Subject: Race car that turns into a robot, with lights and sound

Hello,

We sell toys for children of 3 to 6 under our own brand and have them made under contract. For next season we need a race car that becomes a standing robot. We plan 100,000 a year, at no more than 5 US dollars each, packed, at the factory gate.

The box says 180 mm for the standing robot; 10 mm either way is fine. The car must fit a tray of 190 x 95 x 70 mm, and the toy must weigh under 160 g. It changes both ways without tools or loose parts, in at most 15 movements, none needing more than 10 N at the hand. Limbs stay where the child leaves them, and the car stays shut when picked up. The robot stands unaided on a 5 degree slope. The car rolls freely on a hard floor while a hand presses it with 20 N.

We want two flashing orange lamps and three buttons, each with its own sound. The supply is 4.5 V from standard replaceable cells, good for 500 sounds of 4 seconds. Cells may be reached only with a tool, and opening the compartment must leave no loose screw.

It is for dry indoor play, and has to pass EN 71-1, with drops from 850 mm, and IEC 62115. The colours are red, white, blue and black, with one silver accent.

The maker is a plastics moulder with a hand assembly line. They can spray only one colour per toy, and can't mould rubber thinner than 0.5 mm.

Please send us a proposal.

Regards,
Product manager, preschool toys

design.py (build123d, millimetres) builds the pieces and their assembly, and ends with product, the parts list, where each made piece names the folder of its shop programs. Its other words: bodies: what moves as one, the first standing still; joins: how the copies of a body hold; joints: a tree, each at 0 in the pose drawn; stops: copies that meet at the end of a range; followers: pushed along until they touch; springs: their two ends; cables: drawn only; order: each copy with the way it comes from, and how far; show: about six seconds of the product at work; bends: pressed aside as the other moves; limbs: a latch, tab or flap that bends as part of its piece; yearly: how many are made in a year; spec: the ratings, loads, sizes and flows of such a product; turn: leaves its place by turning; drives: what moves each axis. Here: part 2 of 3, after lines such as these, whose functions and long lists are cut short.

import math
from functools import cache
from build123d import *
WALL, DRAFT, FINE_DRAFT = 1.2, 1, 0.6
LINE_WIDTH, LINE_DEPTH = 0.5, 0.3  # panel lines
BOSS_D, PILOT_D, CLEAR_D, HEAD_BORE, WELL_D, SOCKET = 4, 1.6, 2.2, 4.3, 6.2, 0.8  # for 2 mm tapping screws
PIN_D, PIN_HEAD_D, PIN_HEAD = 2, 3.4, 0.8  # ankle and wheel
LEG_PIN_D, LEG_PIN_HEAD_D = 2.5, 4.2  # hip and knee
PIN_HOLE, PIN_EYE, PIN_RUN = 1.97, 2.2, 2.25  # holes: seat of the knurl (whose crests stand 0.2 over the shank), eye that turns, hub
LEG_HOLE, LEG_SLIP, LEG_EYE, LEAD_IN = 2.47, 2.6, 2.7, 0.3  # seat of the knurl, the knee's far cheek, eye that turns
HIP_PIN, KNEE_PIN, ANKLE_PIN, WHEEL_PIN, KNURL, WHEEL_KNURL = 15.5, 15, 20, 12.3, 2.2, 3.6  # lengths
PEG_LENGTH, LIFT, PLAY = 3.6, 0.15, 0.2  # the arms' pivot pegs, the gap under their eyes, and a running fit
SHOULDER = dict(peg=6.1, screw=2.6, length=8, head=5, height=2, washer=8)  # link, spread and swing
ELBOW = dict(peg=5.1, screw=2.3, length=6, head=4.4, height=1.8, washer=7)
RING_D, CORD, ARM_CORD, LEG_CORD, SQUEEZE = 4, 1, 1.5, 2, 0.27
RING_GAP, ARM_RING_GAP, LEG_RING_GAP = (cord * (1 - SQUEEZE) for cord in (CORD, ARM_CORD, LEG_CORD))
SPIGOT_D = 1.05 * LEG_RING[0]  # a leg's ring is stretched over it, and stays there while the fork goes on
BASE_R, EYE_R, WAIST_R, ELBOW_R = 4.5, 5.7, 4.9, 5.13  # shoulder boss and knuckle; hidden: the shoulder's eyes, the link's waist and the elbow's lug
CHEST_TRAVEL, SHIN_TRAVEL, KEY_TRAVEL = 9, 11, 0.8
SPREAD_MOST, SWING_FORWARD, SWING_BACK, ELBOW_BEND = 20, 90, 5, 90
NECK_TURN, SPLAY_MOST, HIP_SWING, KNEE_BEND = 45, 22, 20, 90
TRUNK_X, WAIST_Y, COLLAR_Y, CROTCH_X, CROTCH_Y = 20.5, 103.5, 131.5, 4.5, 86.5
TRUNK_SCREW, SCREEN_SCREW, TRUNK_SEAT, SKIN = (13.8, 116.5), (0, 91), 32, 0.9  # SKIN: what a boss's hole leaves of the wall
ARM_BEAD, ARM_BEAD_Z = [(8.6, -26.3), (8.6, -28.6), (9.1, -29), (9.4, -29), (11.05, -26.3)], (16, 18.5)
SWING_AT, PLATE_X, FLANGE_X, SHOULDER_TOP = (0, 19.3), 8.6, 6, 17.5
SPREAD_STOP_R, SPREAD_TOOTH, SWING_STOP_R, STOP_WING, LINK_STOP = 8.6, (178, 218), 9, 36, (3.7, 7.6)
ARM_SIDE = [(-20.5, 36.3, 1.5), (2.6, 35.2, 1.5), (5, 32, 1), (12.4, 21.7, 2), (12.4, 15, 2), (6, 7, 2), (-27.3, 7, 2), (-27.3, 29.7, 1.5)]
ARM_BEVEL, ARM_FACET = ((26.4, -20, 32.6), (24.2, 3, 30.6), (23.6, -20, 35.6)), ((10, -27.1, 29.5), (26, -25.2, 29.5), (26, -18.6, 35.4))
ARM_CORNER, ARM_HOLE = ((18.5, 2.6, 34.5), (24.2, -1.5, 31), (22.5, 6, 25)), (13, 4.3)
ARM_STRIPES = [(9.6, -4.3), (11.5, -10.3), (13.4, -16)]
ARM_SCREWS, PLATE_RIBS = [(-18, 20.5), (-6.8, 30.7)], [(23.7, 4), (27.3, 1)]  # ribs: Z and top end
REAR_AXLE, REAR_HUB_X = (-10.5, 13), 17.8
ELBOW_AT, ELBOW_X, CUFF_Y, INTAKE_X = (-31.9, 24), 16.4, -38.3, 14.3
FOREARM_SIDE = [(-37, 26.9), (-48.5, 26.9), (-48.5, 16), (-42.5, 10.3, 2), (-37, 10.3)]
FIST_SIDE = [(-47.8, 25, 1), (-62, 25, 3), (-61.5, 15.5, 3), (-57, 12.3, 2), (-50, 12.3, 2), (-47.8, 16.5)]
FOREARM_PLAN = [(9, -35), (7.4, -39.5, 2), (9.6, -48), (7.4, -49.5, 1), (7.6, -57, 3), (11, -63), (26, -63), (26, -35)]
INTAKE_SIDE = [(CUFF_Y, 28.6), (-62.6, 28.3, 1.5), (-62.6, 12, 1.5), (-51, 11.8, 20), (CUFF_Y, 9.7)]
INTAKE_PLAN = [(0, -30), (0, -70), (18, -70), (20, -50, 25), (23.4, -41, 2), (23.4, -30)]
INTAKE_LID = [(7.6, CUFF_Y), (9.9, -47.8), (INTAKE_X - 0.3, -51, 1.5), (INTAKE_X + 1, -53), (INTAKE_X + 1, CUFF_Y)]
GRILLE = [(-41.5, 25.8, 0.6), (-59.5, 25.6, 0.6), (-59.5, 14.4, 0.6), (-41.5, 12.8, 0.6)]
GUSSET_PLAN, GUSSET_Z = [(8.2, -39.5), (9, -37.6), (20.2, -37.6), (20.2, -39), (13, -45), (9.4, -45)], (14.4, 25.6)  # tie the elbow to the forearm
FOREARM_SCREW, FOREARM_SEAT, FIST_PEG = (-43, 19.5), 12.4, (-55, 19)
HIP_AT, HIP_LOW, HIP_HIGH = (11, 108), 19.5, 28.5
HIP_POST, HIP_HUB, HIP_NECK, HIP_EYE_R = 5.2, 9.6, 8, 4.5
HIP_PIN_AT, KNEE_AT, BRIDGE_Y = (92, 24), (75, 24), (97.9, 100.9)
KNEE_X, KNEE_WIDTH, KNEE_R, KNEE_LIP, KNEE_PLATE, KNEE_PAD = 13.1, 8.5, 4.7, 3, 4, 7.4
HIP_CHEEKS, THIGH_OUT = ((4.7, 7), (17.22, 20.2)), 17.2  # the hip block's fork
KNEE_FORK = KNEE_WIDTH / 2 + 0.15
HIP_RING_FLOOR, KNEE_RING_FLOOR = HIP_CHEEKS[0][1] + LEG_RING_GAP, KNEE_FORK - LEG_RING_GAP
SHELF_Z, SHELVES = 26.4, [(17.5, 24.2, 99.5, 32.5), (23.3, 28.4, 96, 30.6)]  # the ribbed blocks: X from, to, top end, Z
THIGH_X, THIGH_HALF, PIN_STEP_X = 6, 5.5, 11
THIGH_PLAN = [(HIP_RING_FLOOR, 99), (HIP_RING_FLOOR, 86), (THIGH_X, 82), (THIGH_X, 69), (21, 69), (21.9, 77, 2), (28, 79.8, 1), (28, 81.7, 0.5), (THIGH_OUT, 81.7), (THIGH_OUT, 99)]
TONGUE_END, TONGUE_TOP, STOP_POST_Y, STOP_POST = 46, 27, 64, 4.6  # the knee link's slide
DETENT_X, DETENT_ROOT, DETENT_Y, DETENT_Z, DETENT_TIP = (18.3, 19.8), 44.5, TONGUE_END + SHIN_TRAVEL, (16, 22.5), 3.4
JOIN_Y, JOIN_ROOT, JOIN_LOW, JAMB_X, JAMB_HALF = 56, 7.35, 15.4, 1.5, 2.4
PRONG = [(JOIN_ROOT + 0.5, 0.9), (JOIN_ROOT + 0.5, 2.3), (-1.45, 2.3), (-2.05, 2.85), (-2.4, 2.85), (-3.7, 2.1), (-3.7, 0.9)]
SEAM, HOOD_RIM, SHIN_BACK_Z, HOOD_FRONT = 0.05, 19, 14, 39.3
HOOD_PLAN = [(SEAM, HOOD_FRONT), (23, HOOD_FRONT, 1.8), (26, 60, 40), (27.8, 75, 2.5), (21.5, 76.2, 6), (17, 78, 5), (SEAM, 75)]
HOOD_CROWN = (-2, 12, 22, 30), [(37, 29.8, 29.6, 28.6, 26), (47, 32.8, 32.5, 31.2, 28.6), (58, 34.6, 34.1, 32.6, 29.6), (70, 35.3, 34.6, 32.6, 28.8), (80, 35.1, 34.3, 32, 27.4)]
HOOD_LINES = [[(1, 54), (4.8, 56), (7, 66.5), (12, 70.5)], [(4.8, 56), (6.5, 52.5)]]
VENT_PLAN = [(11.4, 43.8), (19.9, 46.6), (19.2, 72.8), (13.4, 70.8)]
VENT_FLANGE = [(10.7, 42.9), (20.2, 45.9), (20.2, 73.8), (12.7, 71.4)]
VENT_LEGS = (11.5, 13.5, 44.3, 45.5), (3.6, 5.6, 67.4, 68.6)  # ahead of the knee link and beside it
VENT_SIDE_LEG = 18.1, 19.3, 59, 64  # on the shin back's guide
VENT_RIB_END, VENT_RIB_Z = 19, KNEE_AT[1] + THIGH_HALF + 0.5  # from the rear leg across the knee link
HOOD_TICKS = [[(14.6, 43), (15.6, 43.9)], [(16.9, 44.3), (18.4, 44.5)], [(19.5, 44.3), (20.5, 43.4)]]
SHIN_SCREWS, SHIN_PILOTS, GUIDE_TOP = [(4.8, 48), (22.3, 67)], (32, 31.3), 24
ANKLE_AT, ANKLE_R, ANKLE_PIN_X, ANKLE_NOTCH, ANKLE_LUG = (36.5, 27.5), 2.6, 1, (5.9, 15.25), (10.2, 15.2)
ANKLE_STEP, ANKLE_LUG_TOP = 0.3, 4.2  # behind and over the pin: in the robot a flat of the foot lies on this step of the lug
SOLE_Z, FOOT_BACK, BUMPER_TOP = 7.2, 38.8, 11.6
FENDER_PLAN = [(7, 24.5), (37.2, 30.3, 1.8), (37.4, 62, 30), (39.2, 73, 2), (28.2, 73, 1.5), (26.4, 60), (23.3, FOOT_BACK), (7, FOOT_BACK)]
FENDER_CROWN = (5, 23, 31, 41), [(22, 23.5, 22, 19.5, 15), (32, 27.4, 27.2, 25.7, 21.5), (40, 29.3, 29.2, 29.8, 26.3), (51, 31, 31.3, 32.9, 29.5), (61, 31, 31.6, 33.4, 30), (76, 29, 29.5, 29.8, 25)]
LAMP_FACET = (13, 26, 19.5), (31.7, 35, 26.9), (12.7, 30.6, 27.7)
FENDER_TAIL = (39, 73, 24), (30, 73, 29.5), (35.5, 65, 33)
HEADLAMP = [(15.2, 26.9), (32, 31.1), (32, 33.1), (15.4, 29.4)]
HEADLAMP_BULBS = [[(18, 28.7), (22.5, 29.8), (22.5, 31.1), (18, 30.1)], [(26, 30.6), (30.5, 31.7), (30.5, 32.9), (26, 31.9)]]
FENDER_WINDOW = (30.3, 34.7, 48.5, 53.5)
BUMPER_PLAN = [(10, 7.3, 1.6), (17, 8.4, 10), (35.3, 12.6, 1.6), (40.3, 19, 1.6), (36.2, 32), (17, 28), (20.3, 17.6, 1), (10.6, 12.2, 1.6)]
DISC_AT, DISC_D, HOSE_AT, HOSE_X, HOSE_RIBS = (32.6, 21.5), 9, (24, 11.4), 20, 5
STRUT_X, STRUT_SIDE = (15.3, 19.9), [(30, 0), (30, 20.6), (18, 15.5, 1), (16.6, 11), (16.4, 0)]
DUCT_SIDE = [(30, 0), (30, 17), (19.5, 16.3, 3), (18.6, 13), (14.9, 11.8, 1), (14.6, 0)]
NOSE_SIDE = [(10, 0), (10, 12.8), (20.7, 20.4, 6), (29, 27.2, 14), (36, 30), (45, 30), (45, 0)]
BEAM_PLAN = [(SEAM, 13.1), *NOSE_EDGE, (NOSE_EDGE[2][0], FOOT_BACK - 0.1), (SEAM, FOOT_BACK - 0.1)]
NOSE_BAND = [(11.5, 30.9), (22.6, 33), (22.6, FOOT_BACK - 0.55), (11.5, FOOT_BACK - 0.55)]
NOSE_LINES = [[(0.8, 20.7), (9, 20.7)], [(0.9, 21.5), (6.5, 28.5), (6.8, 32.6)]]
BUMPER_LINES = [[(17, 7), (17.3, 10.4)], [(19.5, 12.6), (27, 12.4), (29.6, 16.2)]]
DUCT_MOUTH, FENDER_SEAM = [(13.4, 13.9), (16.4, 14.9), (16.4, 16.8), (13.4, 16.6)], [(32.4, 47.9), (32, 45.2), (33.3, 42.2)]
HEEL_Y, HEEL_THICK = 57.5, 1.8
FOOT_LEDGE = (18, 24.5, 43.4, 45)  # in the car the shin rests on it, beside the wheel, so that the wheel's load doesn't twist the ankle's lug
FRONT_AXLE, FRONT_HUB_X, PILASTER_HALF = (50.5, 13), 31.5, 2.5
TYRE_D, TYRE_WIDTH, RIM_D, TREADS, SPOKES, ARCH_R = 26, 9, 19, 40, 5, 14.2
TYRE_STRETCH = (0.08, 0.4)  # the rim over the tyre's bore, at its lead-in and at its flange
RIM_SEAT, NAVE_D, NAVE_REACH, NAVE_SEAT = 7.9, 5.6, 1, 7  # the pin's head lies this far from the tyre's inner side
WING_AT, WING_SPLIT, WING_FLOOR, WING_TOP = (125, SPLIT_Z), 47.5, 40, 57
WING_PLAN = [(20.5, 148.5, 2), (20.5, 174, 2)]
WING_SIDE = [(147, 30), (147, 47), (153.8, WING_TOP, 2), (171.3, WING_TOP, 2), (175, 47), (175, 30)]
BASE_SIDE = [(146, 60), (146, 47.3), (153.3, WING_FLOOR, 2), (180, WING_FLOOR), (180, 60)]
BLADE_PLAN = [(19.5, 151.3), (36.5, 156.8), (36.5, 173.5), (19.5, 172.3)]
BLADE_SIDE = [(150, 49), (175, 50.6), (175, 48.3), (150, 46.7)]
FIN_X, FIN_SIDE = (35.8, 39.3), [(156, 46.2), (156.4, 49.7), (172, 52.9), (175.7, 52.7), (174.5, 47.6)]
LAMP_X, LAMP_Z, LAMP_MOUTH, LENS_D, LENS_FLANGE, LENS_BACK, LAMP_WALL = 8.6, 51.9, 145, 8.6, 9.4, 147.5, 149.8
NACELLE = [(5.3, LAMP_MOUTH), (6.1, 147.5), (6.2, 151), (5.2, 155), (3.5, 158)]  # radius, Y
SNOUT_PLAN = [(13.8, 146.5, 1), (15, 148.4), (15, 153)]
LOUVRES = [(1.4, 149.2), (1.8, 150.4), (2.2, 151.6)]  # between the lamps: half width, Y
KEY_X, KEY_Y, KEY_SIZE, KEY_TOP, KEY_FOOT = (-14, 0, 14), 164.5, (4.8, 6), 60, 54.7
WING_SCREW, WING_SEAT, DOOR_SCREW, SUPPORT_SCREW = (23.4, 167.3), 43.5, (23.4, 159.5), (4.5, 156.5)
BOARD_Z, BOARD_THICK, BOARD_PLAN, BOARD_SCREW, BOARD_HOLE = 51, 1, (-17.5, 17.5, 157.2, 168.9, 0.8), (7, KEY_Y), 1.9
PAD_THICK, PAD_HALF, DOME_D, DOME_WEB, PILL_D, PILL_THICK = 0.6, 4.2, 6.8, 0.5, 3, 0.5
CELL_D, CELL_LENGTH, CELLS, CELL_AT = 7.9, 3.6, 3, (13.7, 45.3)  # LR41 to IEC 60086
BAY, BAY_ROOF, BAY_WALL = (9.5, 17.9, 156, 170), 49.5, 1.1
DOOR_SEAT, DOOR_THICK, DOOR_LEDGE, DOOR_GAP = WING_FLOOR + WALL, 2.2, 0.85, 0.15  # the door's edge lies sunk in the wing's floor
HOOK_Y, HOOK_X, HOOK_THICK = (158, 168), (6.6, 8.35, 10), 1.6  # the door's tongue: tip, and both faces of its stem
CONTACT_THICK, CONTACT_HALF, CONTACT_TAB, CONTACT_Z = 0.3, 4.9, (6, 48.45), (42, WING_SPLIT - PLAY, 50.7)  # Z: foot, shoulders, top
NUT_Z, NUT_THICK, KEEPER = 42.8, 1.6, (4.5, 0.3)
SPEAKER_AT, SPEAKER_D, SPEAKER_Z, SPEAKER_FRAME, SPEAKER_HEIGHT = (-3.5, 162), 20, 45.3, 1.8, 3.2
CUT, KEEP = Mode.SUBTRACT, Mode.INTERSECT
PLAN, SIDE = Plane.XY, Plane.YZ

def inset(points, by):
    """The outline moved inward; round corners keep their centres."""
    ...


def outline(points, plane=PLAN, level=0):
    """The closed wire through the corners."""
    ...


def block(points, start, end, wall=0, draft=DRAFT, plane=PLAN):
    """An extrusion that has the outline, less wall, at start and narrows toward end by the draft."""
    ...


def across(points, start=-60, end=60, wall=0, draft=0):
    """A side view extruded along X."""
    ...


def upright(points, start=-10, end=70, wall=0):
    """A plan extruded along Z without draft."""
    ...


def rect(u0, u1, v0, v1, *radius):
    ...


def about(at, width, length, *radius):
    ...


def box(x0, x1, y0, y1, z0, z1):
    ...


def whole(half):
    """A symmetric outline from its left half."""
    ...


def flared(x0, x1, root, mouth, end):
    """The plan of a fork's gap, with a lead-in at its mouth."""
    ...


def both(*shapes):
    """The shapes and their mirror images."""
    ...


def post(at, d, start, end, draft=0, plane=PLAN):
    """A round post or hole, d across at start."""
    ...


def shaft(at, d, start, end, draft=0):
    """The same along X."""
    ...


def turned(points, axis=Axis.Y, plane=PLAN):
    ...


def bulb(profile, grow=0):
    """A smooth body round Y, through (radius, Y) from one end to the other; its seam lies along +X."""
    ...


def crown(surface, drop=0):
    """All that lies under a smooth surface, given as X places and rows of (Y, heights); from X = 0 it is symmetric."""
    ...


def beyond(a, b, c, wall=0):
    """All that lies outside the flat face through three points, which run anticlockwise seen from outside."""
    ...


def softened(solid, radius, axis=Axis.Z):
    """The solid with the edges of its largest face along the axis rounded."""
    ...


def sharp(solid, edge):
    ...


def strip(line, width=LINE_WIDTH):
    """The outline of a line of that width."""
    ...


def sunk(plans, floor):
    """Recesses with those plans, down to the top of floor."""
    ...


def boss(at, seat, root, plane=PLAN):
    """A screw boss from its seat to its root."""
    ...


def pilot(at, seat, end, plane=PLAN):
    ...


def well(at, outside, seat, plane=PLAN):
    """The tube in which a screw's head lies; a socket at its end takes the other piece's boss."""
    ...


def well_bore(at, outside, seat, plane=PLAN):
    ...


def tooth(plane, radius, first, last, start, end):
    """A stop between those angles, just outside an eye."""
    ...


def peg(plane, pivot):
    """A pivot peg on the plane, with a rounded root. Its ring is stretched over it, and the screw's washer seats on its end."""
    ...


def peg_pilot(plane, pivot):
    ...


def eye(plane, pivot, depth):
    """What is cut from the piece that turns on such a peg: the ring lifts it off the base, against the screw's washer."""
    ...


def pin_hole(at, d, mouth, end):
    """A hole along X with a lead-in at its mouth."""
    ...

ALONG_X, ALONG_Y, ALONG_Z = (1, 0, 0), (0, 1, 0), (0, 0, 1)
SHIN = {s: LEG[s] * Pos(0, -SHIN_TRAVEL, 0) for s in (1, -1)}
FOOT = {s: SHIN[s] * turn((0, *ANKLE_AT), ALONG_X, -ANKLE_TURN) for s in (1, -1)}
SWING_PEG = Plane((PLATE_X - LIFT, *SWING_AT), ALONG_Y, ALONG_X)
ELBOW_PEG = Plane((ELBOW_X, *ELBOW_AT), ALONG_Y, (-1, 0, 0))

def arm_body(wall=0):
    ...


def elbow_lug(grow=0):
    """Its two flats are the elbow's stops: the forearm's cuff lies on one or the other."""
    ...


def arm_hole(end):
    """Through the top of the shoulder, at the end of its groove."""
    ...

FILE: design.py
@cache
def make_left_upper_arm():
    floor = REAR_HUB_X - 0.7
    arch = lambda wall: shaft(REAR_AXLE, 2 * (ARCH_R + wall), floor - wall, 30, -DRAFT)
    stripes = [[(x, y - 0.4), (28, y - 0.5), (28, y + 3), (x, y + 0.4)] for x, y in ARM_STRIPES]
    with BuildPart() as part:
        add(arm_body())
        fillet([e for e in part.edges() if min(v.X for v in e.vertices()) > 12 and sharp(part.part, e)], 0.9)
        tip = REAR_HUB_X + NAVE_SEAT - WHEEL_PIN  # the wheel's pin bottoms here
        bosses = [boss(ARM_SCREWS[1], PLATE_X + WALL, 26, SIDE), across(about((ARM_SCREWS[1][0], 31.5), 1.1, 8), floor - WALL, 26, draft=-FINE_DRAFT), shaft(REAR_AXLE, 5, tip - WALL, 20, -DRAFT), shaft(REAR_AXLE, NAVE_D + 3, floor - WALL - 0.6, 20, -DRAFT)]
        add(arm_body(WALL) - [arch(WALL), across(rect(-30, -10, 0, 22.5), floor - WALL, 30, draft=-DRAFT), across(rect(-10, 15, 0, 12), floor - WALL, 30, draft=-DRAFT), *bosses], mode=CUT)
        add([arch(0), across(elbow_lug(0.2), ELBOW_X + 0.2, 0, draft=-DRAFT)], mode=CUT)
        add([boss(ARM_SCREWS[0], PLATE_X + WALL, floor - 0.5, SIDE), upright(ARM_BEAD, *ARM_BEAD_Z)])
        add(shaft(REAR_AXLE, NAVE_D + 0.6, REAR_HUB_X - NAVE_REACH - 0.3, 20), mode=CUT)
        add([*[pilot(at, PLATE_X + 1, end, SIDE) for at, end in zip(ARM_SCREWS, (floor - SKIN, 23))], pin_hole(REAR_AXLE, PIN_HOLE, REAR_HUB_X - NAVE_REACH - 0.3, tip)], mode=CUT)
        add([upright(plan, 31, 40) - across(ARM_SIDE, -1, 29, LINE_DEPTH - 0.02, 2) for plan in stripes], mode=CUT)
        add(upright([(ARM_HOLE[0] - 1.2, 3.4, 0.85), (28, 3.2), (28, 5.4), (ARM_HOLE[0] - 1.2, 5.2, 0.85)], 25, 40) - across(ARM_SIDE, -1, 29, LINE_DEPTH - 0.05, 2), mode=CUT)
        add([arm_hole(40), across(rect(-28, -26, 22.5, 26.5, 0.5), 18.5, 30) - across(ARM_SIDE, -1, 31, LINE_DEPTH - 0.05, 2)], mode=CUT)
    return part.part


@cache
def make_left_arm_plate():
    """Closes the upper arm, and carries the swing's eye and stop and the elbow's."""
    with BuildPart() as part:
        add(across(ARM_SIDE, PLATE_X, PLATE_X + WALL, WALL + 0.6) - beyond(*ARM_FACET, WALL + 0.2))
        add([post((0, 0), 2 * EYE_R + 1, 1, PEG_LENGTH, DRAFT, SWING_PEG), across(elbow_lug(), PLATE_X, ELBOW_X - LIFT, draft=FINE_DRAFT)])
        add(tooth(SWING_PEG, SWING_STOP_R, SWING_FORWARD, 180 - SWING_BACK, FLANGE_X + 2 * LIFT - PLATE_X, 0.5))
        add([across(rect(-24.5, end, z - 0.65, z + 0.65), PLATE_X + 1, PLATE_X + 5.8, draft=DRAFT) - beyond((PLATE_X + 5.8, -20, 0), (PLATE_X + 3.4, 0, 0), (PLATE_X + 5.8, -20, 10)) for z, end in PLATE_RIBS])
        add([*eye(SWING_PEG, SHOULDER, 7), *eye(ELBOW_PEG, ELBOW, 9), box(ELBOW_X - ARM_RING_GAP, 20, -40, ELBOW_AT[0] + 2.4, 10, 35)], mode=CUT)
        add([across(rect(-27, -25.3, ELBOW_AT[1] - 3, ELBOW_AT[1] + 3), PLATE_X - 1, ELBOW_X - 3, draft=DRAFT), *[shaft(at, CLEAR_D, 0, 14) for at in ARM_SCREWS]], mode=CUT)
    return part.part


@cache
def make_left_forearm():
    y, z = ELBOW_AT
    body = lambda wall: (across(FOREARM_SIDE, INTAKE_X - 0.1 + bool(wall), 5, wall, DRAFT) + across(FIST_SIDE, INTAKE_X - 0.1 + bool(wall), 5, wall, 3)) & upright(FOREARM_PLAN, wall=wall)
    cuff = rect(CUFF_Y + 0.1, y - ELBOW_R + 0.03, 10, z + BASE_R)
    knuckle = [(CUFF_Y + 1, z + BASE_R), (y + BASE_R, z + BASE_R, BASE_R), (y + BASE_R, z - BASE_R, BASE_R), (y - 2, z - BASE_R), (CUFF_Y + 1, 12)]
    with BuildPart() as part:
        add(body(0))
        add(body(WALL), mode=CUT)
        add([across(cuff, INTAKE_X, 23, draft=FINE_DRAFT), across(cuff, INTAKE_X, 8.7, draft=FINE_DRAFT), across(knuckle, ELBOW_X, 22.3, draft=DRAFT)])
        add([across(rect(-50, -30, level - 0.55, level + 0.55), 21, 7, draft=-FINE_DRAFT) & upright(GUSSET_PLAN) for level in GUSSET_Z])
        add(across(rect(FOREARM_SCREW[0] + 3, CUFF_Y + 0.5, 19.4, 20.6), FOREARM_SEAT, 8.7, draft=-FINE_DRAFT))  # backs the cuff where it is the elbow's stop
        add([peg(ELBOW_PEG, ELBOW), well(FOREARM_SCREW, 7, FOREARM_SEAT, SIDE) & upright(FOREARM_PLAN, wall=0.6)])
        add(shaft(FIST_PEG, 2.4, INTAKE_X + 1.8, 8.2, -FINE_DRAFT))
        add([peg_pilot(ELBOW_PEG, ELBOW), *well_bore(FOREARM_SCREW, 7, FOREARM_SEAT, SIDE), shaft(ELBOW_AT, 5.8, 20.4, 24)], mode=CUT)
        add([box(17.5, 24, rib - 0.35, rib + 0.35, z + BASE_R - 0.55, 32) for rib in (-32.2, -33.8, -35.4)], mode=CUT)
        add([box(0, 20, -64, -54.3, finger - 0.3, finger + 0.3) - upright(FOREARM_PLAN, wall=0.4) for finger in (15.5, 18.7, 21.9)], mode=CUT)
        add(box(0, 20, -54.3, -53.7, 0, 40) - upright(FOREARM_PLAN, wall=0.4), mode=CUT)
        add(box(0, 20, -56.8, -56.3, 22.9, 30) - across(FIST_SIDE, INTAKE_X - 0.1, 5, LINE_DEPTH, 3), mode=CUT)  # the thumb's joint
    return part.part


@cache
def make_left_intake():
    face = lambda depth: upright(INTAKE_PLAN, wall=depth)
    fins = [rect(-58 + k % 2, -44.5, z - 0.5, z + 0.5) for k, z in enumerate(15.4 + 2.2 * k for k in range(5))]
    with BuildPart() as part:
        add(across(INTAKE_SIDE, INTAKE_X, 25, draft=2) & face(0))
        chamfer([e for e in part.edges() if e.center().Z > 28 and e.center().X > 18.7 and abs(e.tangent_at().Y) > 0.7 and e.center().Y > -60], 0.8)
        add(upright(INTAKE_LID, 26, 30) & across([(-30, 27.1), (-30, 28.7), (-62.6, 28.3), (-62.6, 27.1)], INTAKE_X, 5, draft=FINE_DRAFT))
        room = across([(-36, 28.6), *INTAKE_SIDE[1:4], (-36, 9.3)], INTAKE_X - 0.5, 25, WALL + 0.1, 2) & upright([(-5, -30), (-5, -70), *INTAKE_PLAN[2:]], wall=WALL + 1.1)
        add(room - shaft(FIST_PEG, 4.6, INTAKE_X, 25, -DRAFT), mode=CUT)
        add(boss(FOREARM_SCREW, FOREARM_SEAT, 23, SIDE) & face(1.5))
        add([pilot(FOREARM_SCREW, 12, 18.5, SIDE), shaft(FIST_PEG, 2.55, 12, INTAKE_X + 2)], mode=CUT)
        add(across(GRILLE, 26, 15, draft=DRAFT) - face(1.2) - [across(fin, 10, 30) & face(0.3) for fin in fins], mode=CUT)
    return part.part


# ---- Legs


def knee_groove(mouth):
    """The room for the knee's ring and its spigot."""
    return shaft((0, 0), SPIGOT_D + 2.3 * LEG_CORD, KNEE_RING_FLOOR, mouth)


def hip_pin_hole():
    """Tight in both cheeks, so that the pin ties the fork together."""
    return pin_hole(HIP_PIN_AT, LEG_HOLE, HIP_CHEEKS[1][1], CROTCH_X)


@cache
def make_left_hip_block():
    y, z = HIP_PIN_AT
    r = HIP_EYE_R
    cheek = lambda corner: [(BRIDGE_Y[0] + 1, z - r), (BRIDGE_Y[0] + 1, z + r), corner, (y - r, z - r, r)]
    (x0, x1), (x2, x3) = HIP_CHEEKS
    inner = [(x0, 80), (x1 - 0.8, 80), (x1 - 0.8, y - r), (x1, y - r + 1.4), (x1, 110), (x0, 110)]  # its mouth leads the ring in
    both_ways = lambda plan: [block(plan, z, HIP_HIGH, draft=FINE_DRAFT), block(plan, z, HIP_LOW, draft=FINE_DRAFT)]
    with BuildPart() as part:
        add([post(HIP_AT, HIP_HUB, z, HIP_HIGH, FINE_DRAFT), post(HIP_AT, HIP_HUB, z, HIP_LOW, FINE_DRAFT)])
        add([across(cheek(corner)) & half for plan, corner in ((inner, (y - r, z + r, r)), (rect(x2, x3, 80, 110), (y - r + 0.2, z + r))) for half in both_ways(plan)])
        add([*both_ways(rect(CROTCH_X, 20.3, *BRIDGE_Y)), *both_ways(rect(HIP_AT[0] - HIP_NECK / 2, HIP_AT[0] + HIP_NECK / 2, BRIDGE_Y[0] + 1, HIP_AT[1]))])
        add([block(about((HIP_AT[0], BRIDGE_Y[1] + 1), 3.8, 3.4, 0.8), z + way * 0.7, z + way * 6, draft=-DRAFT) for way in (1, -1)], mode=CUT)
        for x0, x1, end, top in SHELVES:
            side = [(end + 0.3, 20), (end, top - 1.3), (end - 1.3, top), (86.5 - (32.5 - top) * 0.5, top), (83.3, 28.3), (83.1, 20)]
            add(block(rect(x0, x1, 80, 105), SHELF_Z, top + 1, draft=5) & across(side))
        for x0, x1, end, top in SHELVES:
            middle = (x0 + x1) / 2 + 0.2
            add(block(rect(HIP_CHEEKS[1][1] + 0.2, x1 - 1.3, 86 + (top - 30.6) / 2, end - 1.6), SHELF_Z - 1, top - 1.5, draft=2), mode=CUT)
            if x1 - x0 > 6:
                add([box(middle - 1.6, middle + 1.3, rung, rung + 0.7, top - 0.45, top + 1) for rung in [88.3 + 1.3 * k for k in range(7)]], mode=CUT)
            else:
                add(box(middle - 0.5, middle + 0.5, 87.5, end - 2.5, top - 0.45, top + 1), mode=CUT)
        add([post(HIP_AT, HIP_POST + PLAY, HIP_LOW - 1, HIP_HIGH + 1, FINE_DRAFT), post(HIP_AT, HIP_POST + 1, HIP_LOW - 0.1, HIP_LOW + 0.5, 45)], mode=CUT)
        add(hip_pin_hole(), mode=CUT)
    return part.part


@cache
def make_left_thigh():
    (top, z), knee = HIP_PIN_AT, KNEE_AT[0]
    front, back, swing = z + THIGH_HALF, z - THIGH_HALF, math.radians(HIP_SWING)
    stop = (BRIDGE_Y[0] - top - THIGH_HALF * math.sin(swing)) / math.cos(swing)  # these corners meet the hip's bridge
    side = [(top + stop, front), (top + THIGH_HALF, z), (top + stop, back), (knee - 4.5, back, 4), (knee - 4.5, front, 4)]
    fork = lambda root: flared(KNEE_X - KNEE_FORK, KNEE_X + KNEE_FORK, root, knee - 4.5, 60)
    with BuildPart() as part:
        add([block(THIGH_PLAN, z, front + 1, draft=FINE_DRAFT), block(THIGH_PLAN, z, back - 1, draft=FINE_DRAFT)])
        add(across(side), mode=KEEP)
        add([block(rect(22.3, 30, 70, 90), SHELF_Z - 0.8, 10, draft=-FINE_DRAFT), beyond((23, 70, front), (29, 70, front - 1.4), (23, 80, front))], mode=CUT)
        add(block(rect(13.2, 16.2, 80.5, 87, 0.5), front - 1, front + 0.7, draft=20))
        add(shaft(HIP_PIN_AT, SPIGOT_D, HIP_CHEEKS[0][1] + PLAY, HIP_RING_FLOOR + 1))
        add([block(fork(knee + KNEE_LIP), z, 40, draft=-FINE_DRAFT), block(fork(knee + KNEE_R + 0.2), z + 4, 10, draft=-FINE_DRAFT)], mode=CUT)
        add(block([(THIGH_X + 1.9, knee + 6.4), (15.8, knee + 6.4), (15.8, top - 4), (14.4, top - 3), (14.4, top + 3.4), (11.2, top + 3.4), (11.2, top - 3), (9.9, top - 4), (9.9, top - 6.6)], back - 1, front - WALL), mode=CUT)
        add(block(rect(KNEE_X + KNEE_FORK + 1.3, 20.9, knee + 2.8, knee + 5.4, 0.4), back - 1, front - 1.6), mode=CUT)
        add([upright(strip(line), front - LINE_DEPTH, 40) for line in ([(11.8, 79.5), (11.8, 86.5)], [(18.6, 74), (18.6, 81)])], mode=CUT)
        add([pin_hole(HIP_PIN_AT, LEG_EYE, THIGH_OUT, 0), pin_hole(KNEE_AT, LEG_HOLE, THIGH_X, PIN_STEP_X), shaft(KNEE_AT, LEG_SLIP, PIN_STEP_X, 23)], mode=CUT)
    return part.part


def make_knee_link():
    """About the knee's pin. The tongue slides in the shin; the ends of the trough in its back stop on the shin's post, where the shin's leaf drops into a notch."""
    end, step, post_at = TONGUE_END - KNEE_AT[0], 64 - KNEE_AT[0], STOP_POST_Y - KNEE_AT[0]
    low, high = HOOD_RIM - KNEE_AT[1], TONGUE_TOP - KNEE_AT[1]
    side = [(end, low), (0.2 - THIGH_HALF, low), (0, 0.1 - KNEE_R), (KNEE_LIP + 0.04, 0), (KNEE_LIP + 0.04, THIGH_HALF), (step, THIGH_HALF), (step - 1, high), (end + 0.3, high)]
    half, floor = STOP_POST / 2 + PLAY, DETENT_TIP - 0.1
    notches = [[(floor, y - 0.2), (floor + 2, y - 2.2), (floor + 2, y + 2.2), (floor, y + 0.2)] for y in (DETENT_Y - KNEE_AT[0] - out for out in (0, SHIN_TRAVEL))]
    trough = rect(-half, half, post_at - SHIN_TRAVEL - STOP_POST / 2, post_at + STOP_POST / 2, 2.2)
    with BuildPart() as part:
        add([block(rect(-KNEE_WIDTH / 2, KNEE_WIDTH / 2, -40, 10), KNEE_PLATE, z, draft=FINE_DRAFT) for z in (-7, 7)])
        add(across(side) + shaft((0, 0), 2 * KNEE_R, -10, 10), mode=KEEP)
        add(upright(rect(-6.6, 6.6, step + 0.5, -5, 0.5), KNEE_PLATE, THIGH_HALF))
        add(shaft((0, 0), KNEE_PAD, -KNEE_FORK + 0.02, -KNEE_RING_FLOOR))  # the ring presses this pad on the thigh's cheek
        add([upright(trough, low - 1, low + 2.8), block(trough, low + 2.8, high - WALL), *both(*[block(notch, DETENT_Z[1] + 0.3 - KNEE_AT[1], low - 1, draft=-FINE_DRAFT) for notch in notches])], mode=CUT)
        add([block(rect(-2.7, 2.7, post_at + 3.6, -5.4, 0.5), low - 1, THIGH_HALF - WALL), shaft((0, 0), LEG_EYE, -10, 10), knee_groove(10) - shaft((0, 0), SPIGOT_D, 0, KNEE_WIDTH / 2 - 0.1)], mode=CUT)
        add([block(rect(-2, 1, -6, 6), low - 1, 2.6), block(rect(-2.3, 2.3, end + 1.3, trough[0][1] - 1.4, 0.5), low - 1, high - WALL)], mode=CUT)
        add([upright(strip([(x, step + 1), (x, 2)]), THIGH_HALF - LINE_DEPTH, 9) for x in (-2.6, 2.6)], mode=CUT)
    return part.part


def hood_body(wall=0):
    return block(HOOD_PLAN, HOOD_RIM - bool(wall), 38, wall, FINE_DRAFT) & crown(HOOD_CROWN, wall)


@cache
def make_left_hood_half():
    y, z = ANKLE_AT
    lug = [(y, z - 2.7), (y, z + 2.7), (y + ANKLE_STEP, z + 2.7), (y + ANKLE_STEP, z + ANKLE_LUG_TOP), (HOOD_FRONT + 3.5, z + ANKLE_LUG_TOP), (HOOD_FRONT + 3.5, z + 2.6), (HOOD_FRONT + 1, z + 2), (HOOD_FRONT + 1, z - 2.7)]
    with BuildPart() as part:
        body = hood_body().solid()
        add(body.fillet(1.1, [e for e in max(body.faces(), key=lambda f: f.center().Z).edges() if e.center().X > 1]))
        guide = block(rect(9.2, 10.3, 48, 62.5), TONGUE_TOP + 0.15, 40, draft=-FINE_DRAFT)
        gussets = [block(rect(x, x + 0.8, HOOD_FRONT, HOOD_FRONT + 3.2), HOOD_RIM + 1, 40, draft=-FINE_DRAFT) for x in (ANKLE_LUG[0], ANKLE_LUG[1] - 0.8)]  # behind the ankle's lug
        add(hood_body(WALL) - [guide, *gussets, *[boss(at, HOOD_RIM, 40) for at in SHIN_SCREWS]], mode=CUT)
        add((across(lug) + shaft(ANKLE_AT, 5.6, 0, 20)) & (block(rect(*ANKLE_LUG, 30, 50), z, 35, draft=FINE_DRAFT) + block(rect(*ANKLE_LUG, 30, 50), z, 20, draft=FINE_DRAFT)))
        add([block(rect(4.7, 22.3, 72, 85), KNEE_AT[1] + THIGH_HALF + 0.2, 10, draft=-DRAFT), block(VENT_PLAN, 28.5, 40, 0.03, -FINE_DRAFT)], mode=CUT)
        add([shaft(ANKLE_AT, PIN_EYE, 5, 20), *[pilot(at, HOOD_RIM, end) for at, end in zip(SHIN_SCREWS, SHIN_PILOTS)]], mode=CUT)
        louvres = [strip([(x, 70.5 + 0.17 * x), (x, 74 + 0.17 * x)], 0.6) for x in (3, 5, 7, 9, 11)]
        louvres += [strip([(20.6, y), (25, y - 0.6)]) for y in (71.6, 73.1)]
        add(sunk([strip(HOOD_LINES[0]), *louvres, *[strip(tick, 0.4) for tick in HOOD_TICKS]], crown(HOOD_CROWN, LINE_DEPTH)), mode=CUT)
        add(sunk([strip(HOOD_LINES[1])], crown(HOOD_CROWN, LINE_DEPTH - 0.05)), mode=CUT)
    return part.part


@cache
def make_left_vent():
    """Goes into the hood's window from behind; one leg stands on the shin back's guide, and two on its floor."""
    plate = block(VENT_PLAN, 28, 36, 0.05, FINE_DRAFT)
    cells = [(12.7 + 2.2 * i + 1.1 * (j % 2), 45.5 + 1.35 * j) for j in range(20) for i in range(4)]
    field = Face(outline(inset(VENT_PLAN, 0.95)))
    front_leg, rear_leg = (block(rect(*plan), SHIN_BACK_Z + WALL, 36, draft=-FINE_DRAFT) for plan in VENT_LEGS)
    rib = block(rect(VENT_LEGS[1][1], VENT_RIB_END, *VENT_LEGS[1][2:]), VENT_RIB_Z, 36, draft=-FINE_DRAFT)
    with BuildPart() as part:
        add(plate & crown(HOOD_CROWN, 0.4))
        add(block(VENT_FLANGE, 23, 36, draft=FINE_DRAFT) & crown(HOOD_CROWN, WALL + 0.05))
        add(crown(HOOD_CROWN, WALL + 1) - block(rect(*VENT_SIDE_LEG), GUIDE_TOP, 34, draft=-FINE_DRAFT), mode=CUT)
        add([support & crown(HOOD_CROWN, WALL + 0.5) for support in (front_leg, rear_leg + rib)])
        diamonds = [upright([(x - 0.8, y), (x, y - 1), (x + 0.8, y), (x, y + 1)], 25, 40) for x, y in cells if field.is_inside((x, y, 0))]
        add(Compound(diamonds) - crown(HOOD_CROWN, 0.8), mode=CUT)
    return part.part


@cache
def shin_back(pegged):
    """Each has the leaf of the slide's detent. The left one carries the prongs that latch the legs in the car, and the right one their jambs.."""
    body = lambda wall: block(HOOD_PLAN, HOOD_RIM + bool(wall), SHIN_BACK_Z + wall, wall, 3)
    left, right, stop = KNEE_X - KNEE_WIDTH / 2, KNEE_X + KNEE_WIDTH / 2, (KNEE_X, STOP_POST_Y)
    (near, far), tip, y, root = DETENT_X, KNEE_X + DETENT_TIP, DETENT_Y, DETENT_ROOT
    leaf = [(near, root - 1), (far, root - 1), (far, y + 1.2), (tip + 1, y + 1.2), (tip, y + 0.2), (tip, y - 0.2), (tip + 1, y - 1.2), (near, y - 1.2, 0.5)]
    window = [(near - 1, root), (far + 1, root), (far + 1, y + 2.2), (tip + 0.3, y + 2.2), (tip - 1, y + 0.7), (tip - 1, y - 2.2), (near - 1, y - 2.2)]
    with BuildPart() as part:
        add(softened(body(0), 1, -Axis.Z))
        add(body(WALL), mode=CUT)
        floor = SHIN_BACK_Z + 1
        add([block(rect(*rail, 73), HOOD_RIM - 0.1, floor, draft=-FINE_DRAFT) for rail in ((left - 0.6, left + 0.8, 45), (right - 0.8, right + 0.6, y + 2.4))])
        add([block(rect(*guide, 69.8), GUIDE_TOP, floor, draft=-FINE_DRAFT) for guide in ((left - 1.5, left - 0.2, 52), (right + 0.2, right + 1.8, y + 2.4))])
        add([softened(post(stop, STOP_POST, HOOD_RIM - 0.2, HOOD_RIM + 3), 0.5), post(stop, STOP_POST, HOOD_RIM - 0.2, floor, -DRAFT)])
        add([well(at, floor, HOOD_RIM) & (block(HOOD_PLAN, HOOD_RIM - 0.05, floor - 1, 0.5, 3) + block(HOOD_PLAN, floor, 25, WALL + 0.15, FINE_DRAFT)) for at in SHIN_SCREWS])
        add([block(about(at, 8, 3.6), HOOD_RIM - 0.2, floor, draft=-FINE_DRAFT) & body(0.6) for at in SHIN_SCREWS])
        add([box(4.5, 22.4, 70.1, 80, KNEE_AT[1] - THIGH_HALF - 0.3, 30), post(stop, 2.2, TONGUE_TOP, floor + 0.2, DRAFT)], mode=CUT)
        add([hole for at in SHIN_SCREWS for hole in well_bore(at, SHIN_BACK_Z, HOOD_RIM)], mode=CUT)
        add(block(window, SHIN_BACK_Z - 1, GUIDE_TOP + 1, 0.05, -FINE_DRAFT), mode=CUT)
        add([block(leaf, *DETENT_Z, -0.04, FINE_DRAFT), block(rect(near - 0.8, far + 0.8, root - 2.4, root), floor, DETENT_Z[1], draft=FINE_DRAFT)])
        if pegged:
            add(block(rect(-1, JOIN_ROOT - 0.2, JOIN_Y - 3.3, JOIN_Y + 3.3), SHIN_BACK_Z - 1, HOOD_RIM + 1, draft=-FINE_DRAFT), mode=CUT)
            add([block([(x, JOIN_Y + side * out) for x, out in PRONG], JOIN_LOW, HOOD_RIM - 0.1, -0.02, FINE_DRAFT) for side in (1, -1)])
        else:
            add(block(rect(0.6, JAMB_X, JOIN_Y - JAMB_HALF - 1.5, JOIN_Y + JAMB_HALF + 1.5), floor, HOOD_RIM - 0.1, -0.02, FINE_DRAFT))
            add(block(rect(-1, JAMB_X + 0.5, JOIN_Y - JAMB_HALF, JOIN_Y + JAMB_HALF), SHIN_BACK_Z + WALL, HOOD_RIM + 1, 0.02, -FINE_DRAFT), mode=CUT)
    return part.part


def make_left_shin_back():
    return shin_back(True)


def make_right_shin_back():
    return mirror(shin_back(False), SIDE)

# ---- Feet


@cache
def fender(wall=0):
    body = block(FENDER_PLAN, SOLE_Z - bool(wall), 36, wall) & crown(FENDER_CROWN, wall * 1.1)
    if not wall:
        body = body.solid()
        body = body.fillet(1.2, [e for e in max(body.faces(), key=lambda f: f.center().Z).edges() if e.center().X > 37 or e.center().X > 35 and e.center().Y < 40])
    return body - [beyond(*LAMP_FACET, wall), beyond(*FENDER_TAIL, wall)]


def foot_bodies(wall=0):
    """Fender, nose, bumper, strut and duct."""
    rim = SOLE_Z - bool(wall)
    beam = block(BEAM_PLAN, rim, 34, wall, FINE_DRAFT) & across(NOSE_SIDE, wall=wall)
    bumper = block(BUMPER_PLAN, rim, BUMPER_TOP - wall, wall, 3) if not wall else block([(17, 8.4), *BUMPER_PLAN[2:7], (17, 15.7)], rim, BUMPER_TOP - wall, wall, 3)
    strut = block(rect(*STRUT_X, 10, 32), rim, 25, wall, 2) & across(STRUT_SIDE, wall=wall)
    duct = block(rect(6, STRUT_X[0] + 3.2, 10, 32), rim, 25, wall) & across(DUCT_SIDE, wall=wall)
    return [fender(wall), beam, bumper if wall else softened(bumper, 0.8), strut, duct]


def front_pin_hole():
    """The wheel's pin bottoms in it, which leaves the hub its end play."""
    return pin_hole(FRONT_AXLE, PIN_HOLE, FRONT_HUB_X - NAVE_REACH - 0.3, FRONT_HUB_X + NAVE_SEAT - WHEEL_PIN)


def ankle_pin_hole(mouth):
    """Its head's seat is open toward the shin."""
    (y, z), r = ANKLE_AT, PIN_HEAD_D / 2 + 0.1
    return shaft(ANKLE_AT, 2 * r, mouth, ANKLE_PIN_X) + box(mouth, ANKLE_PIN_X, y, y + 3, z - 1.3, z + 1.3) + shaft(ANKLE_AT, PIN_HOLE, 0, ANKLE_PIN_X + ANKLE_PIN + 0.5)


def pilaster_room(mouth):
    """Cores the pillar over the front axle, from the hood's side."""
    (y, z), half = FRONT_AXLE, PILASTER_HALF - 0.9
    return across(rect(y - half, y + half, z + 2.6, 30.2, 0.5), FRONT_HUB_X - NAVE_REACH - 1.3, mouth, draft=-FINE_DRAFT)


@cache
def make_left_foot():
    (y, z), (ankle_y, ankle_z) = FRONT_AXLE, ANKLE_AT
    ribs = [(HOSE_X + 1.8 * k + dx, HOSE_AT[0] + 5 - 0.25 * k + dr) for k in range(HOSE_RIBS) for dx, dr in ((0, -0.7), (0.45, 0), (1.15, 0), (1.6, -0.7))]
    hose = turned([(HOSE_X - 1, HOSE_AT[0]), (HOSE_X - 1, ribs[0][1]), *ribs, (ribs[-1][0] + 1.5, HOSE_AT[0])], Axis((0, *HOSE_AT), ALONG_X), PLAN.offset(HOSE_AT[1]))
    heel = [(FOOT_BACK - 1, 0), (HEEL_Y, 0), (HEEL_Y - 0.1, 6), (HEEL_Y - 6, SHIN_BACK_Z - 0.3), (FOOT_BACK - 1, SHIN_BACK_Z - 0.3)]
    hose_room = [(HOSE_AT[0] - 3, 8), (HOSE_AT[0] + 3, 8), (HOSE_AT[0] + 2.8, HOSE_AT[1] + 2.9, 2.6), (HOSE_AT[0] - 2.8, HOSE_AT[1] + 2.9, 2.6)]
    stop_flat = box(ANKLE_LUG[0] - PLAY, ANKLE_LUG[1] + PLAY, ankle_y + ANKLE_STEP - 0.02, HOOD_FRONT, ankle_z + 3, ankle_z + ANKLE_LUG_TOP + 1).moved(FOOT[1].inverse() * SHIN[1])
    with BuildPart() as part:
        add(foot_bodies())
        add([hose & box(0, 50, 0, 40, HOSE_AT[1], 30), upright(rect(HOSE_X - 1, HOSE_X + 2, 19, 29), BUMPER_TOP - 1.2, HOSE_AT[1]), post(DISC_AT, DISC_D, BUMPER_TOP - 0.5, 13.2, 10), block([(6.3, 14.5), (7.3, 11.6), (8.8, 11.6), (9.1, 14.5)], SOLE_Z, 12.4, draft=5)])
        add([block(rect(x, x + 1, 12.5, 14), SOLE_Z, 12.4) for x in (1.2, 3, 4.8)])
        pilaster = block(rect(20, FRONT_HUB_X - NAVE_REACH - 0.3, y - PILASTER_HALF, y + PILASTER_HALF), z - 2.8, 40, draft=-FINE_DRAFT)
        in_fender, in_beam, in_bumper, in_strut, in_duct = foot_bodies(WALL)
        beam_wall = block(BEAM_PLAN, SOLE_Z - 2, 34, 0.1, -FINE_DRAFT)
        knuckles = block(rect(-1, NOSE_BAND[1][0] + WALL, ankle_y - 3.1 - WALL, 45), ankle_z - ANKLE_R, 40, draft=-DRAFT)
        add(block(NOSE_BAND, 26.6, 31, draft=3) & across(NOSE_SIDE))
        add([in_fender - [pilaster, beam_wall, knuckles], in_beam - knuckles, in_bumper, in_strut, in_duct - beam_wall, across(hose_room) & block(rect(HOSE_X + 0.5, HOSE_X + 7.5, 0, 40), 8, 20), post(DISC_AT, DISC_D - 2.4, 9, 11.8, 5)], mode=CUT)
        add(box(-1, NOSE_BAND[1][0] + 0.5, ankle_y, 45, ankle_z, 40) - shaft(ANKLE_AT, 2 * ANKLE_R, -5, 30), mode=CUT)
        add(block(rect(*ANKLE_NOTCH, ankle_y - 3.1, 45), ankle_z - 3.2, 40, draft=-FINE_DRAFT), mode=CUT)
        add([ankle_pin_hole(-1), stop_flat], mode=CUT)
        add(sunk([strip(line) for line in NOSE_LINES], across(NOSE_SIDE, wall=LINE_DEPTH)), mode=CUT)
        add([block(rect(SEAM, SEAM + HEEL_THICK, 14, HEEL_Y + 1), SOLE_Z, end, draft=FINE_DRAFT) & across(heel) for end in (0, 20)])
        add(block(rect(SEAM, SEAM + WALL, 14, FOOT_BACK), SOLE_Z, 0, draft=FINE_DRAFT))
        add(upright([(1, FOOT_BACK - 1), (24.2, FOOT_BACK - 1), (25.4, 48), (1, 48)], SOLE_Z, SOLE_Z + WALL))
        add(block(rect(*FOOT_LEDGE), SOLE_Z + 1, SHIN_BACK_Z - 0.02, draft=FINE_DRAFT))
        add([across([(y - ARCH_R - 0.4, 0), (y + ARCH_R + 0.4, 0), (y + ARCH_R - 0.3, z + ARCH_R, ARCH_R), (y - ARCH_R + 0.3, z + ARCH_R, ARCH_R)], FRONT_HUB_X, 45), upright(rect(*FENDER_WINDOW, 0.5), 28, 40), front_pin_hole(), pilaster_room(20)], mode=CUT)
        add((upright(HEADLAMP, 18, 30) & beyond(*LAMP_FACET, 0.4)) - [upright(plan, 18, 30) - beyond(*LAMP_FACET, 0.15) for plan in HEADLAMP_BULBS], mode=CUT)
        add([post(DISC_AT, 6.4, 12.8, 15) - post(DISC_AT, 5, 0, 20), upright(strip([(DISC_AT[0] - 1.3, DISC_AT[1] - 0.8), (DISC_AT[0] + 1.3, DISC_AT[1] + 0.8)], 0.9), 12.8, 15)], mode=CUT)
        add(sunk([strip([(33.5, 39.5), (29.5, 43), (27.7, 48), (28, 53.5), (30.5, 57), (34.5, 58)]), strip(FENDER_SEAM)], crown(FENDER_CROWN, LINE_DEPTH)), mode=CUT)
        add([*[upright(strip(line, 0.4), BUMPER_TOP - LINE_DEPTH, BUMPER_TOP + 0.5) for line in BUMPER_LINES], upright(DUCT_MOUTH, 5, 14)], mode=CUT)
        add(box(-200, 200, -200, 200, -50, 0).moved(FOOT[1].inverse()), mode=CUT)  # the sole lies flat on the robot's floor
    return part.part


# ---- Wheels and pins


def make_hub():
    """Spoked side up."""
    rim, land, seat = (RIM_D / 2 + stretch / 2 for stretch in (0, *TYRE_STRETCH))
    with BuildPart() as part:
        add(turned([(PIN_RUN / 2, 2.2), (PIN_RUN / 2 + 0.06, -NAVE_REACH), (NAVE_D / 2 - 0.3, -NAVE_REACH), (NAVE_D / 2, 5.4), (rim - 1.3, 5.4), (rim - 1.1, 0.4), (rim - 0.25, 0.4), (land, 1.3), (land, 3.9), (seat, RIM_SEAT), (rim + 0.7, RIM_SEAT), (rim + 0.7, 8.9),
                    (rim - 0.8, 8.9), (rim - 1.1, 6.5), (NAVE_D / 2 + 0.1, 6.5), (NAVE_D / 2, 8.4), (PIN_HEAD_D / 2 + 0.15, 8.4), (PIN_HEAD_D / 2 + 0.15, NAVE_SEAT - 0.1), (PIN_RUN / 2 + 0.06, NAVE_SEAT - 0.1)], Axis.Z, Plane.XZ))
        with BuildSketch(Plane.XY.offset(6.5)):
            with PolarLocations(0, SPOKES):
                for side in (1, -1):
                    Polygon(*strip([(2.4, 0.6 * side), (rim - 0.8, 1.9 * side)], 1), align=None)
        extrude(amount=1.7)
    return part.part


def make_tyre():
    outer, inner = TYRE_D / 2, RIM_D / 2
    with BuildPart() as part:
        add(turned([(inner, 0), (outer - 0.15, 0, 1.2), (outer, TYRE_WIDTH / 2), (outer - 0.15, TYRE_WIDTH, 1.2), (inner + 0.75, TYRE_WIDTH), (inner + 0.75, RIM_SEAT), (inner, RIM_SEAT)], Axis.Z, Plane.XZ))
        add(turned([(inner + 0.9, -1), (inner + 2.3, -1), (inner + 2.2, 7), (inner + 1, 7)], Axis.Z, Plane.XZ), mode=CUT)  # hollow from the inner side
        for low, start in ((-1, 0), (TYRE_WIDTH / 2 + 0.4, 180 / TREADS)):
            with BuildSketch(Plane.XY.offset(low)):
                with PolarLocations(outer, TREADS, start):
                    Rectangle(1.1, 0.7)
            extrude(amount=TYRE_WIDTH / 2 + 0.6, mode=CUT)
    return part.part


def pin_profile(length, d=PIN_D, head_d=PIN_HEAD_D):
    """Radius and Z of a headed pin; the head bears on Z = 0."""
    head, shank = head_d / 2, d / 2
    return [(0, -length), (shank - 0.3, -length), (shank, -length + 0.3), (shank, 0), (head, 0), (head, PIN_HEAD - 0.25), (head - 0.25, PIN_HEAD), (0, PIN_HEAD)]


def pin(*sizes):
    with BuildPart() as part:
        with BuildSketch(Plane.XZ):
            Polygon(*pin_profile(*sizes), align=None)
        revolve()
    return part.part


def make_hip_pin():
    return pin(HIP_PIN, LEG_PIN_D, LEG_PIN_HEAD_D)


def make_knee_pin():
    return pin(KNEE_PIN, LEG_PIN_D, LEG_PIN_HEAD_D)


def make_ankle_pin():
    return pin(ANKLE_PIN)


def make_wheel_pin():
    return pin(WHEEL_PIN)


ANKLE_SPRING = dict(wire=0.8, outer=4.6, active_coils=2, free_length=5.2, fitted_length=ANKLE_LUG[0] - ANKLE_NOTCH[0])  # presses the lug on the far knuckle with 29 N: about 45 N mm of friction
CELL_SPRING = dict(wire=0.35, outer=4.6, active_coils=2.5, free_length=4.6, fitted_length=BAY[3] - BAY[2] - 2 * CONTACT_THICK - CELLS * CELL_LENGTH)


def coil(sizes):
    with BuildPart() as part:
        with BuildSketch():
            Circle(sizes["outer"] / 2)
            Circle(sizes["outer"] / 2 - sizes["wire"], mode=CUT)
        extrude(amount=sizes["fitted_length"])
    return part.part


def make_ankle_spring():
    return coil(ANKLE_SPRING)


def make_cell_spring():
    return coil(CELL_SPRING)


# ---- Wing


def nacelles(side, wall=0):
    """The two lamp housings, above (1) or below (-1) the lamps' axes."""
    body = turned([(0, LAMP_WALL - 0.05), (4.8, LAMP_WALL + 0.15), (4.6, 155), (0, 155.2)]) if wall else bulb(NACELLE)
    return both(body.moved(Pos(LAMP_X, 0, LAMP_Z)) & box(0, 30, 140, 170, LAMP_Z - side * bool(wall), LAMP_Z + 10 * side))


def lamp_seats():
    """Take the lens's flange and the flange of the 3 mm LED between the wing's halves."""
    lens, flange, y = LENS_D / 2 + 0.08, LENS_FLANGE / 2 + 0.1, LENS_BACK
    seat = turned([(0, 140), (lens, 140), (lens, y - 1.3), (flange, y - 1.27), (flange, y + 0.02), (2, y + 0.15), (2, y + 1.05), (1.65, y + 1.1), (1.65, LAMP_WALL + 1), (0, LAMP_WALL + 1)])
    return both(seat.moved(Pos(LAMP_X, 0, LAMP_Z)))


def top_body(wall=0):
    body = block(whole(WING_PLAN), WING_SPLIT - bool(wall), 60, wall, 2) & across(WING_SIDE, wall=wall)
    return body - both(beyond((20.5, 150, 54.8), (20.5, 170, 54.8), (18, 150, WING_TOP), wall))


def key_plan(x, grow=0):
    return about((x, KEY_Y), KEY_SIZE[0] + 2 * grow, KEY_SIZE[1] + 2 * grow, 1 + grow)


def make_wing_top():
    ceiling, board_top = WING_TOP - WALL, BOARD_Z + BOARD_THICK
    blade = block(BLADE_PLAN, 46, 52) & across(BLADE_SIDE) & (box(TRUNK_X + 0.15, 50, 0, 200, 0, 60) + box(0, 50, 0, 200, WING_SPLIT, 60))
    fin = block(rect(*FIN_X, 150, 180), 46, 54) & across(FIN_SIDE)
    teeth = [block([(19.5, y - 1.6), (23.5, y), (19.5, y + 1.6)], 48.5, 51, draft=12) for y in (158, 162, 166)]
    bridge = block(rect(-LAMP_X, LAMP_X, 146.5, 156), LAMP_Z, 58) & across([(146, 50), (146, 53), (153.5, 56), (157, 56), (157, 50)])
    with BuildPart() as part:
        add(top_body())
        add(block(whole([*SNOUT_PLAN[:2], (15, 156)]), LAMP_Z, 40, -0.1, -DRAFT), mode=CUT)
        add([*nacelles(1), bridge, *both(blade, fin, *teeth)])
        add([block(about((0, 163), 10, 15, 1.5), ceiling, WING_TOP + 0.7, draft=20), *both(block(about((KEY_X[2], 163.5), 8.4, 13, 1.5), ceiling, WING_TOP + 0.4, draft=20), block(about((BOARD_SCREW[0] + 0.3, KEY_Y + 1), 4, 8, 1.5), ceiling, WING_TOP + 0.9, draft=15))])
        add([top_body(WALL) - block(rect(-15.4, 15.4, 140, LAMP_WALL - 0.05), 46, 60, draft=-DRAFT), *nacelles(1, WALL)], mode=CUT)
        add(both(*sunk([[(24.5, y + 1.3), (33.8, y + 2.6 - 0.2 * k), (33.8, y + 5.6 - 0.5 * k), (24.5, y + 5.2)] for k, y in enumerate((155.5, 162.5))], across([*BLADE_SIDE[:2], (175, -20), (150, -20)], wall=0.5))), mode=CUT)
        add(both(block(rect(26.5, FIN_X[0] - 0.3, 158, 171.8, 1), 40, 52) - across([(150, 47.4), (175, 49), (175, 60), (150, 60)]),
                 block(rect(FIN_X[0] + 0.95, FIN_X[1] - 0.95, 158, 173.3, 0.5), 45, 54, draft=FINE_DRAFT) & across([(157, 40), (157, 48.6), (172, 51.6), (175, 51.5), (175, 40)])), mode=CUT)
        add([box(-half, half, y - 0.3, y + 0.3, 50, 60) - across([(146, 50), (146, 52.6), (153.5, 55.6), (157, 55.6), (157, 50)]) for half, y in LOUVRES], mode=CUT)
        add(both(boss(WING_SCREW, WING_SEAT, 48.5), post(BOARD_SCREW, 3.7, board_top, ceiling + 0.5, -FINE_DRAFT)))
        add(post(DOOR_SCREW, 2.4, NUT_Z + NUT_THICK + 1.15, 48, -DRAFT))  # keeps the door's nut in its pocket
        add([box(x - 0.6, x + 0.6, KEY_Y + dy - 0.7, KEY_Y + dy + 0.7, board_top + PAD_THICK - 0.05, ceiling + 0.5) for x in (-10.5, -3.6, 3.6, 10.5) for dy in (0.8 - PAD_HALF, PAD_HALF - 0.8)])
        add([block(rect(CELL_AT[0] - 2.3, CELL_AT[0] + 3, y - 0.6, y + 0.6), CONTACT_Z[2] + 0.05, ceiling + 0.5, draft=-FINE_DRAFT) for y in (BAY[2] + 0.15, BAY[3] - 0.15)])  # hold the contacts down
        add([block(rect(SPEAKER_AT[0] - 0.5, SPEAKER_AT[0] + 4, *ys), SPEAKER_Z + SPEAKER_FRAME, 56, draft=-FINE_DRAFT) & across(WING_SIDE, wall=0.7) for ys in ((153, 154.3), (170.5, 171.7))])
        add([*lamp_seats(), *[upright(key_plan(x, 0.15), ceiling - 1, 62) for x in KEY_X], *both(pilot(WING_SCREW, 40, 49), post(BOARD_SCREW, 1.3, 50, WING_TOP - 0.3))], mode=CUT)
    return part.part


def base_body(wall=0):
    return block(whole(WING_PLAN), WING_SPLIT + bool(wall), 35, wall, 2) & across(BASE_SIDE, wall=wall)


def door_plan():
    x0, x1, y0, y1 = BAY
    (x, y), ledge = DOOR_SCREW, DOOR_LEDGE
    return [(HOOK_X[1], y0 - ledge, 0.8), (x1 + ledge, y0 - ledge, 0.8), (x1 + ledge, y - 2.9), (x + 2.4, y - 2.9, 2.6), (x + 2.4, y + 3.8, 2.6), (x1 + ledge, y + 4.6), (x1 + ledge, y1 + ledge, 0.8), (HOOK_X[1], y1 + ledge, 0.8)]


def hook_window():
    """Where the door's tongue passes under the bay's wall."""
    return box(HOOK_X[1] - DOOR_GAP, BAY[0] + 0.1, HOOK_Y[0] - PLAY, HOOK_Y[1] + PLAY, WING_FLOOR, DOOR_SEAT + HOOK_THICK + 0.9)


def polarity():
    """Plus, minus and the cells' outline, sunk in the bay's roof."""
    x, (first, last) = CELL_AT[0], (BAY[2] + 3, BAY[3] - 4.8)
    middle = (first + last) / 2 + 0.3
    strokes = [about((x, first), 2.6, 0.6), about((x, first), 0.6, 2.6), about((x, last), 2.6, 0.6), about((x, middle), 6, 1.6), about((x, middle + 1), 4, 0.8)]
    return [upright(stroke, BAY_ROOF - 0.1, BAY_ROOF + 0.2) for stroke in strokes]
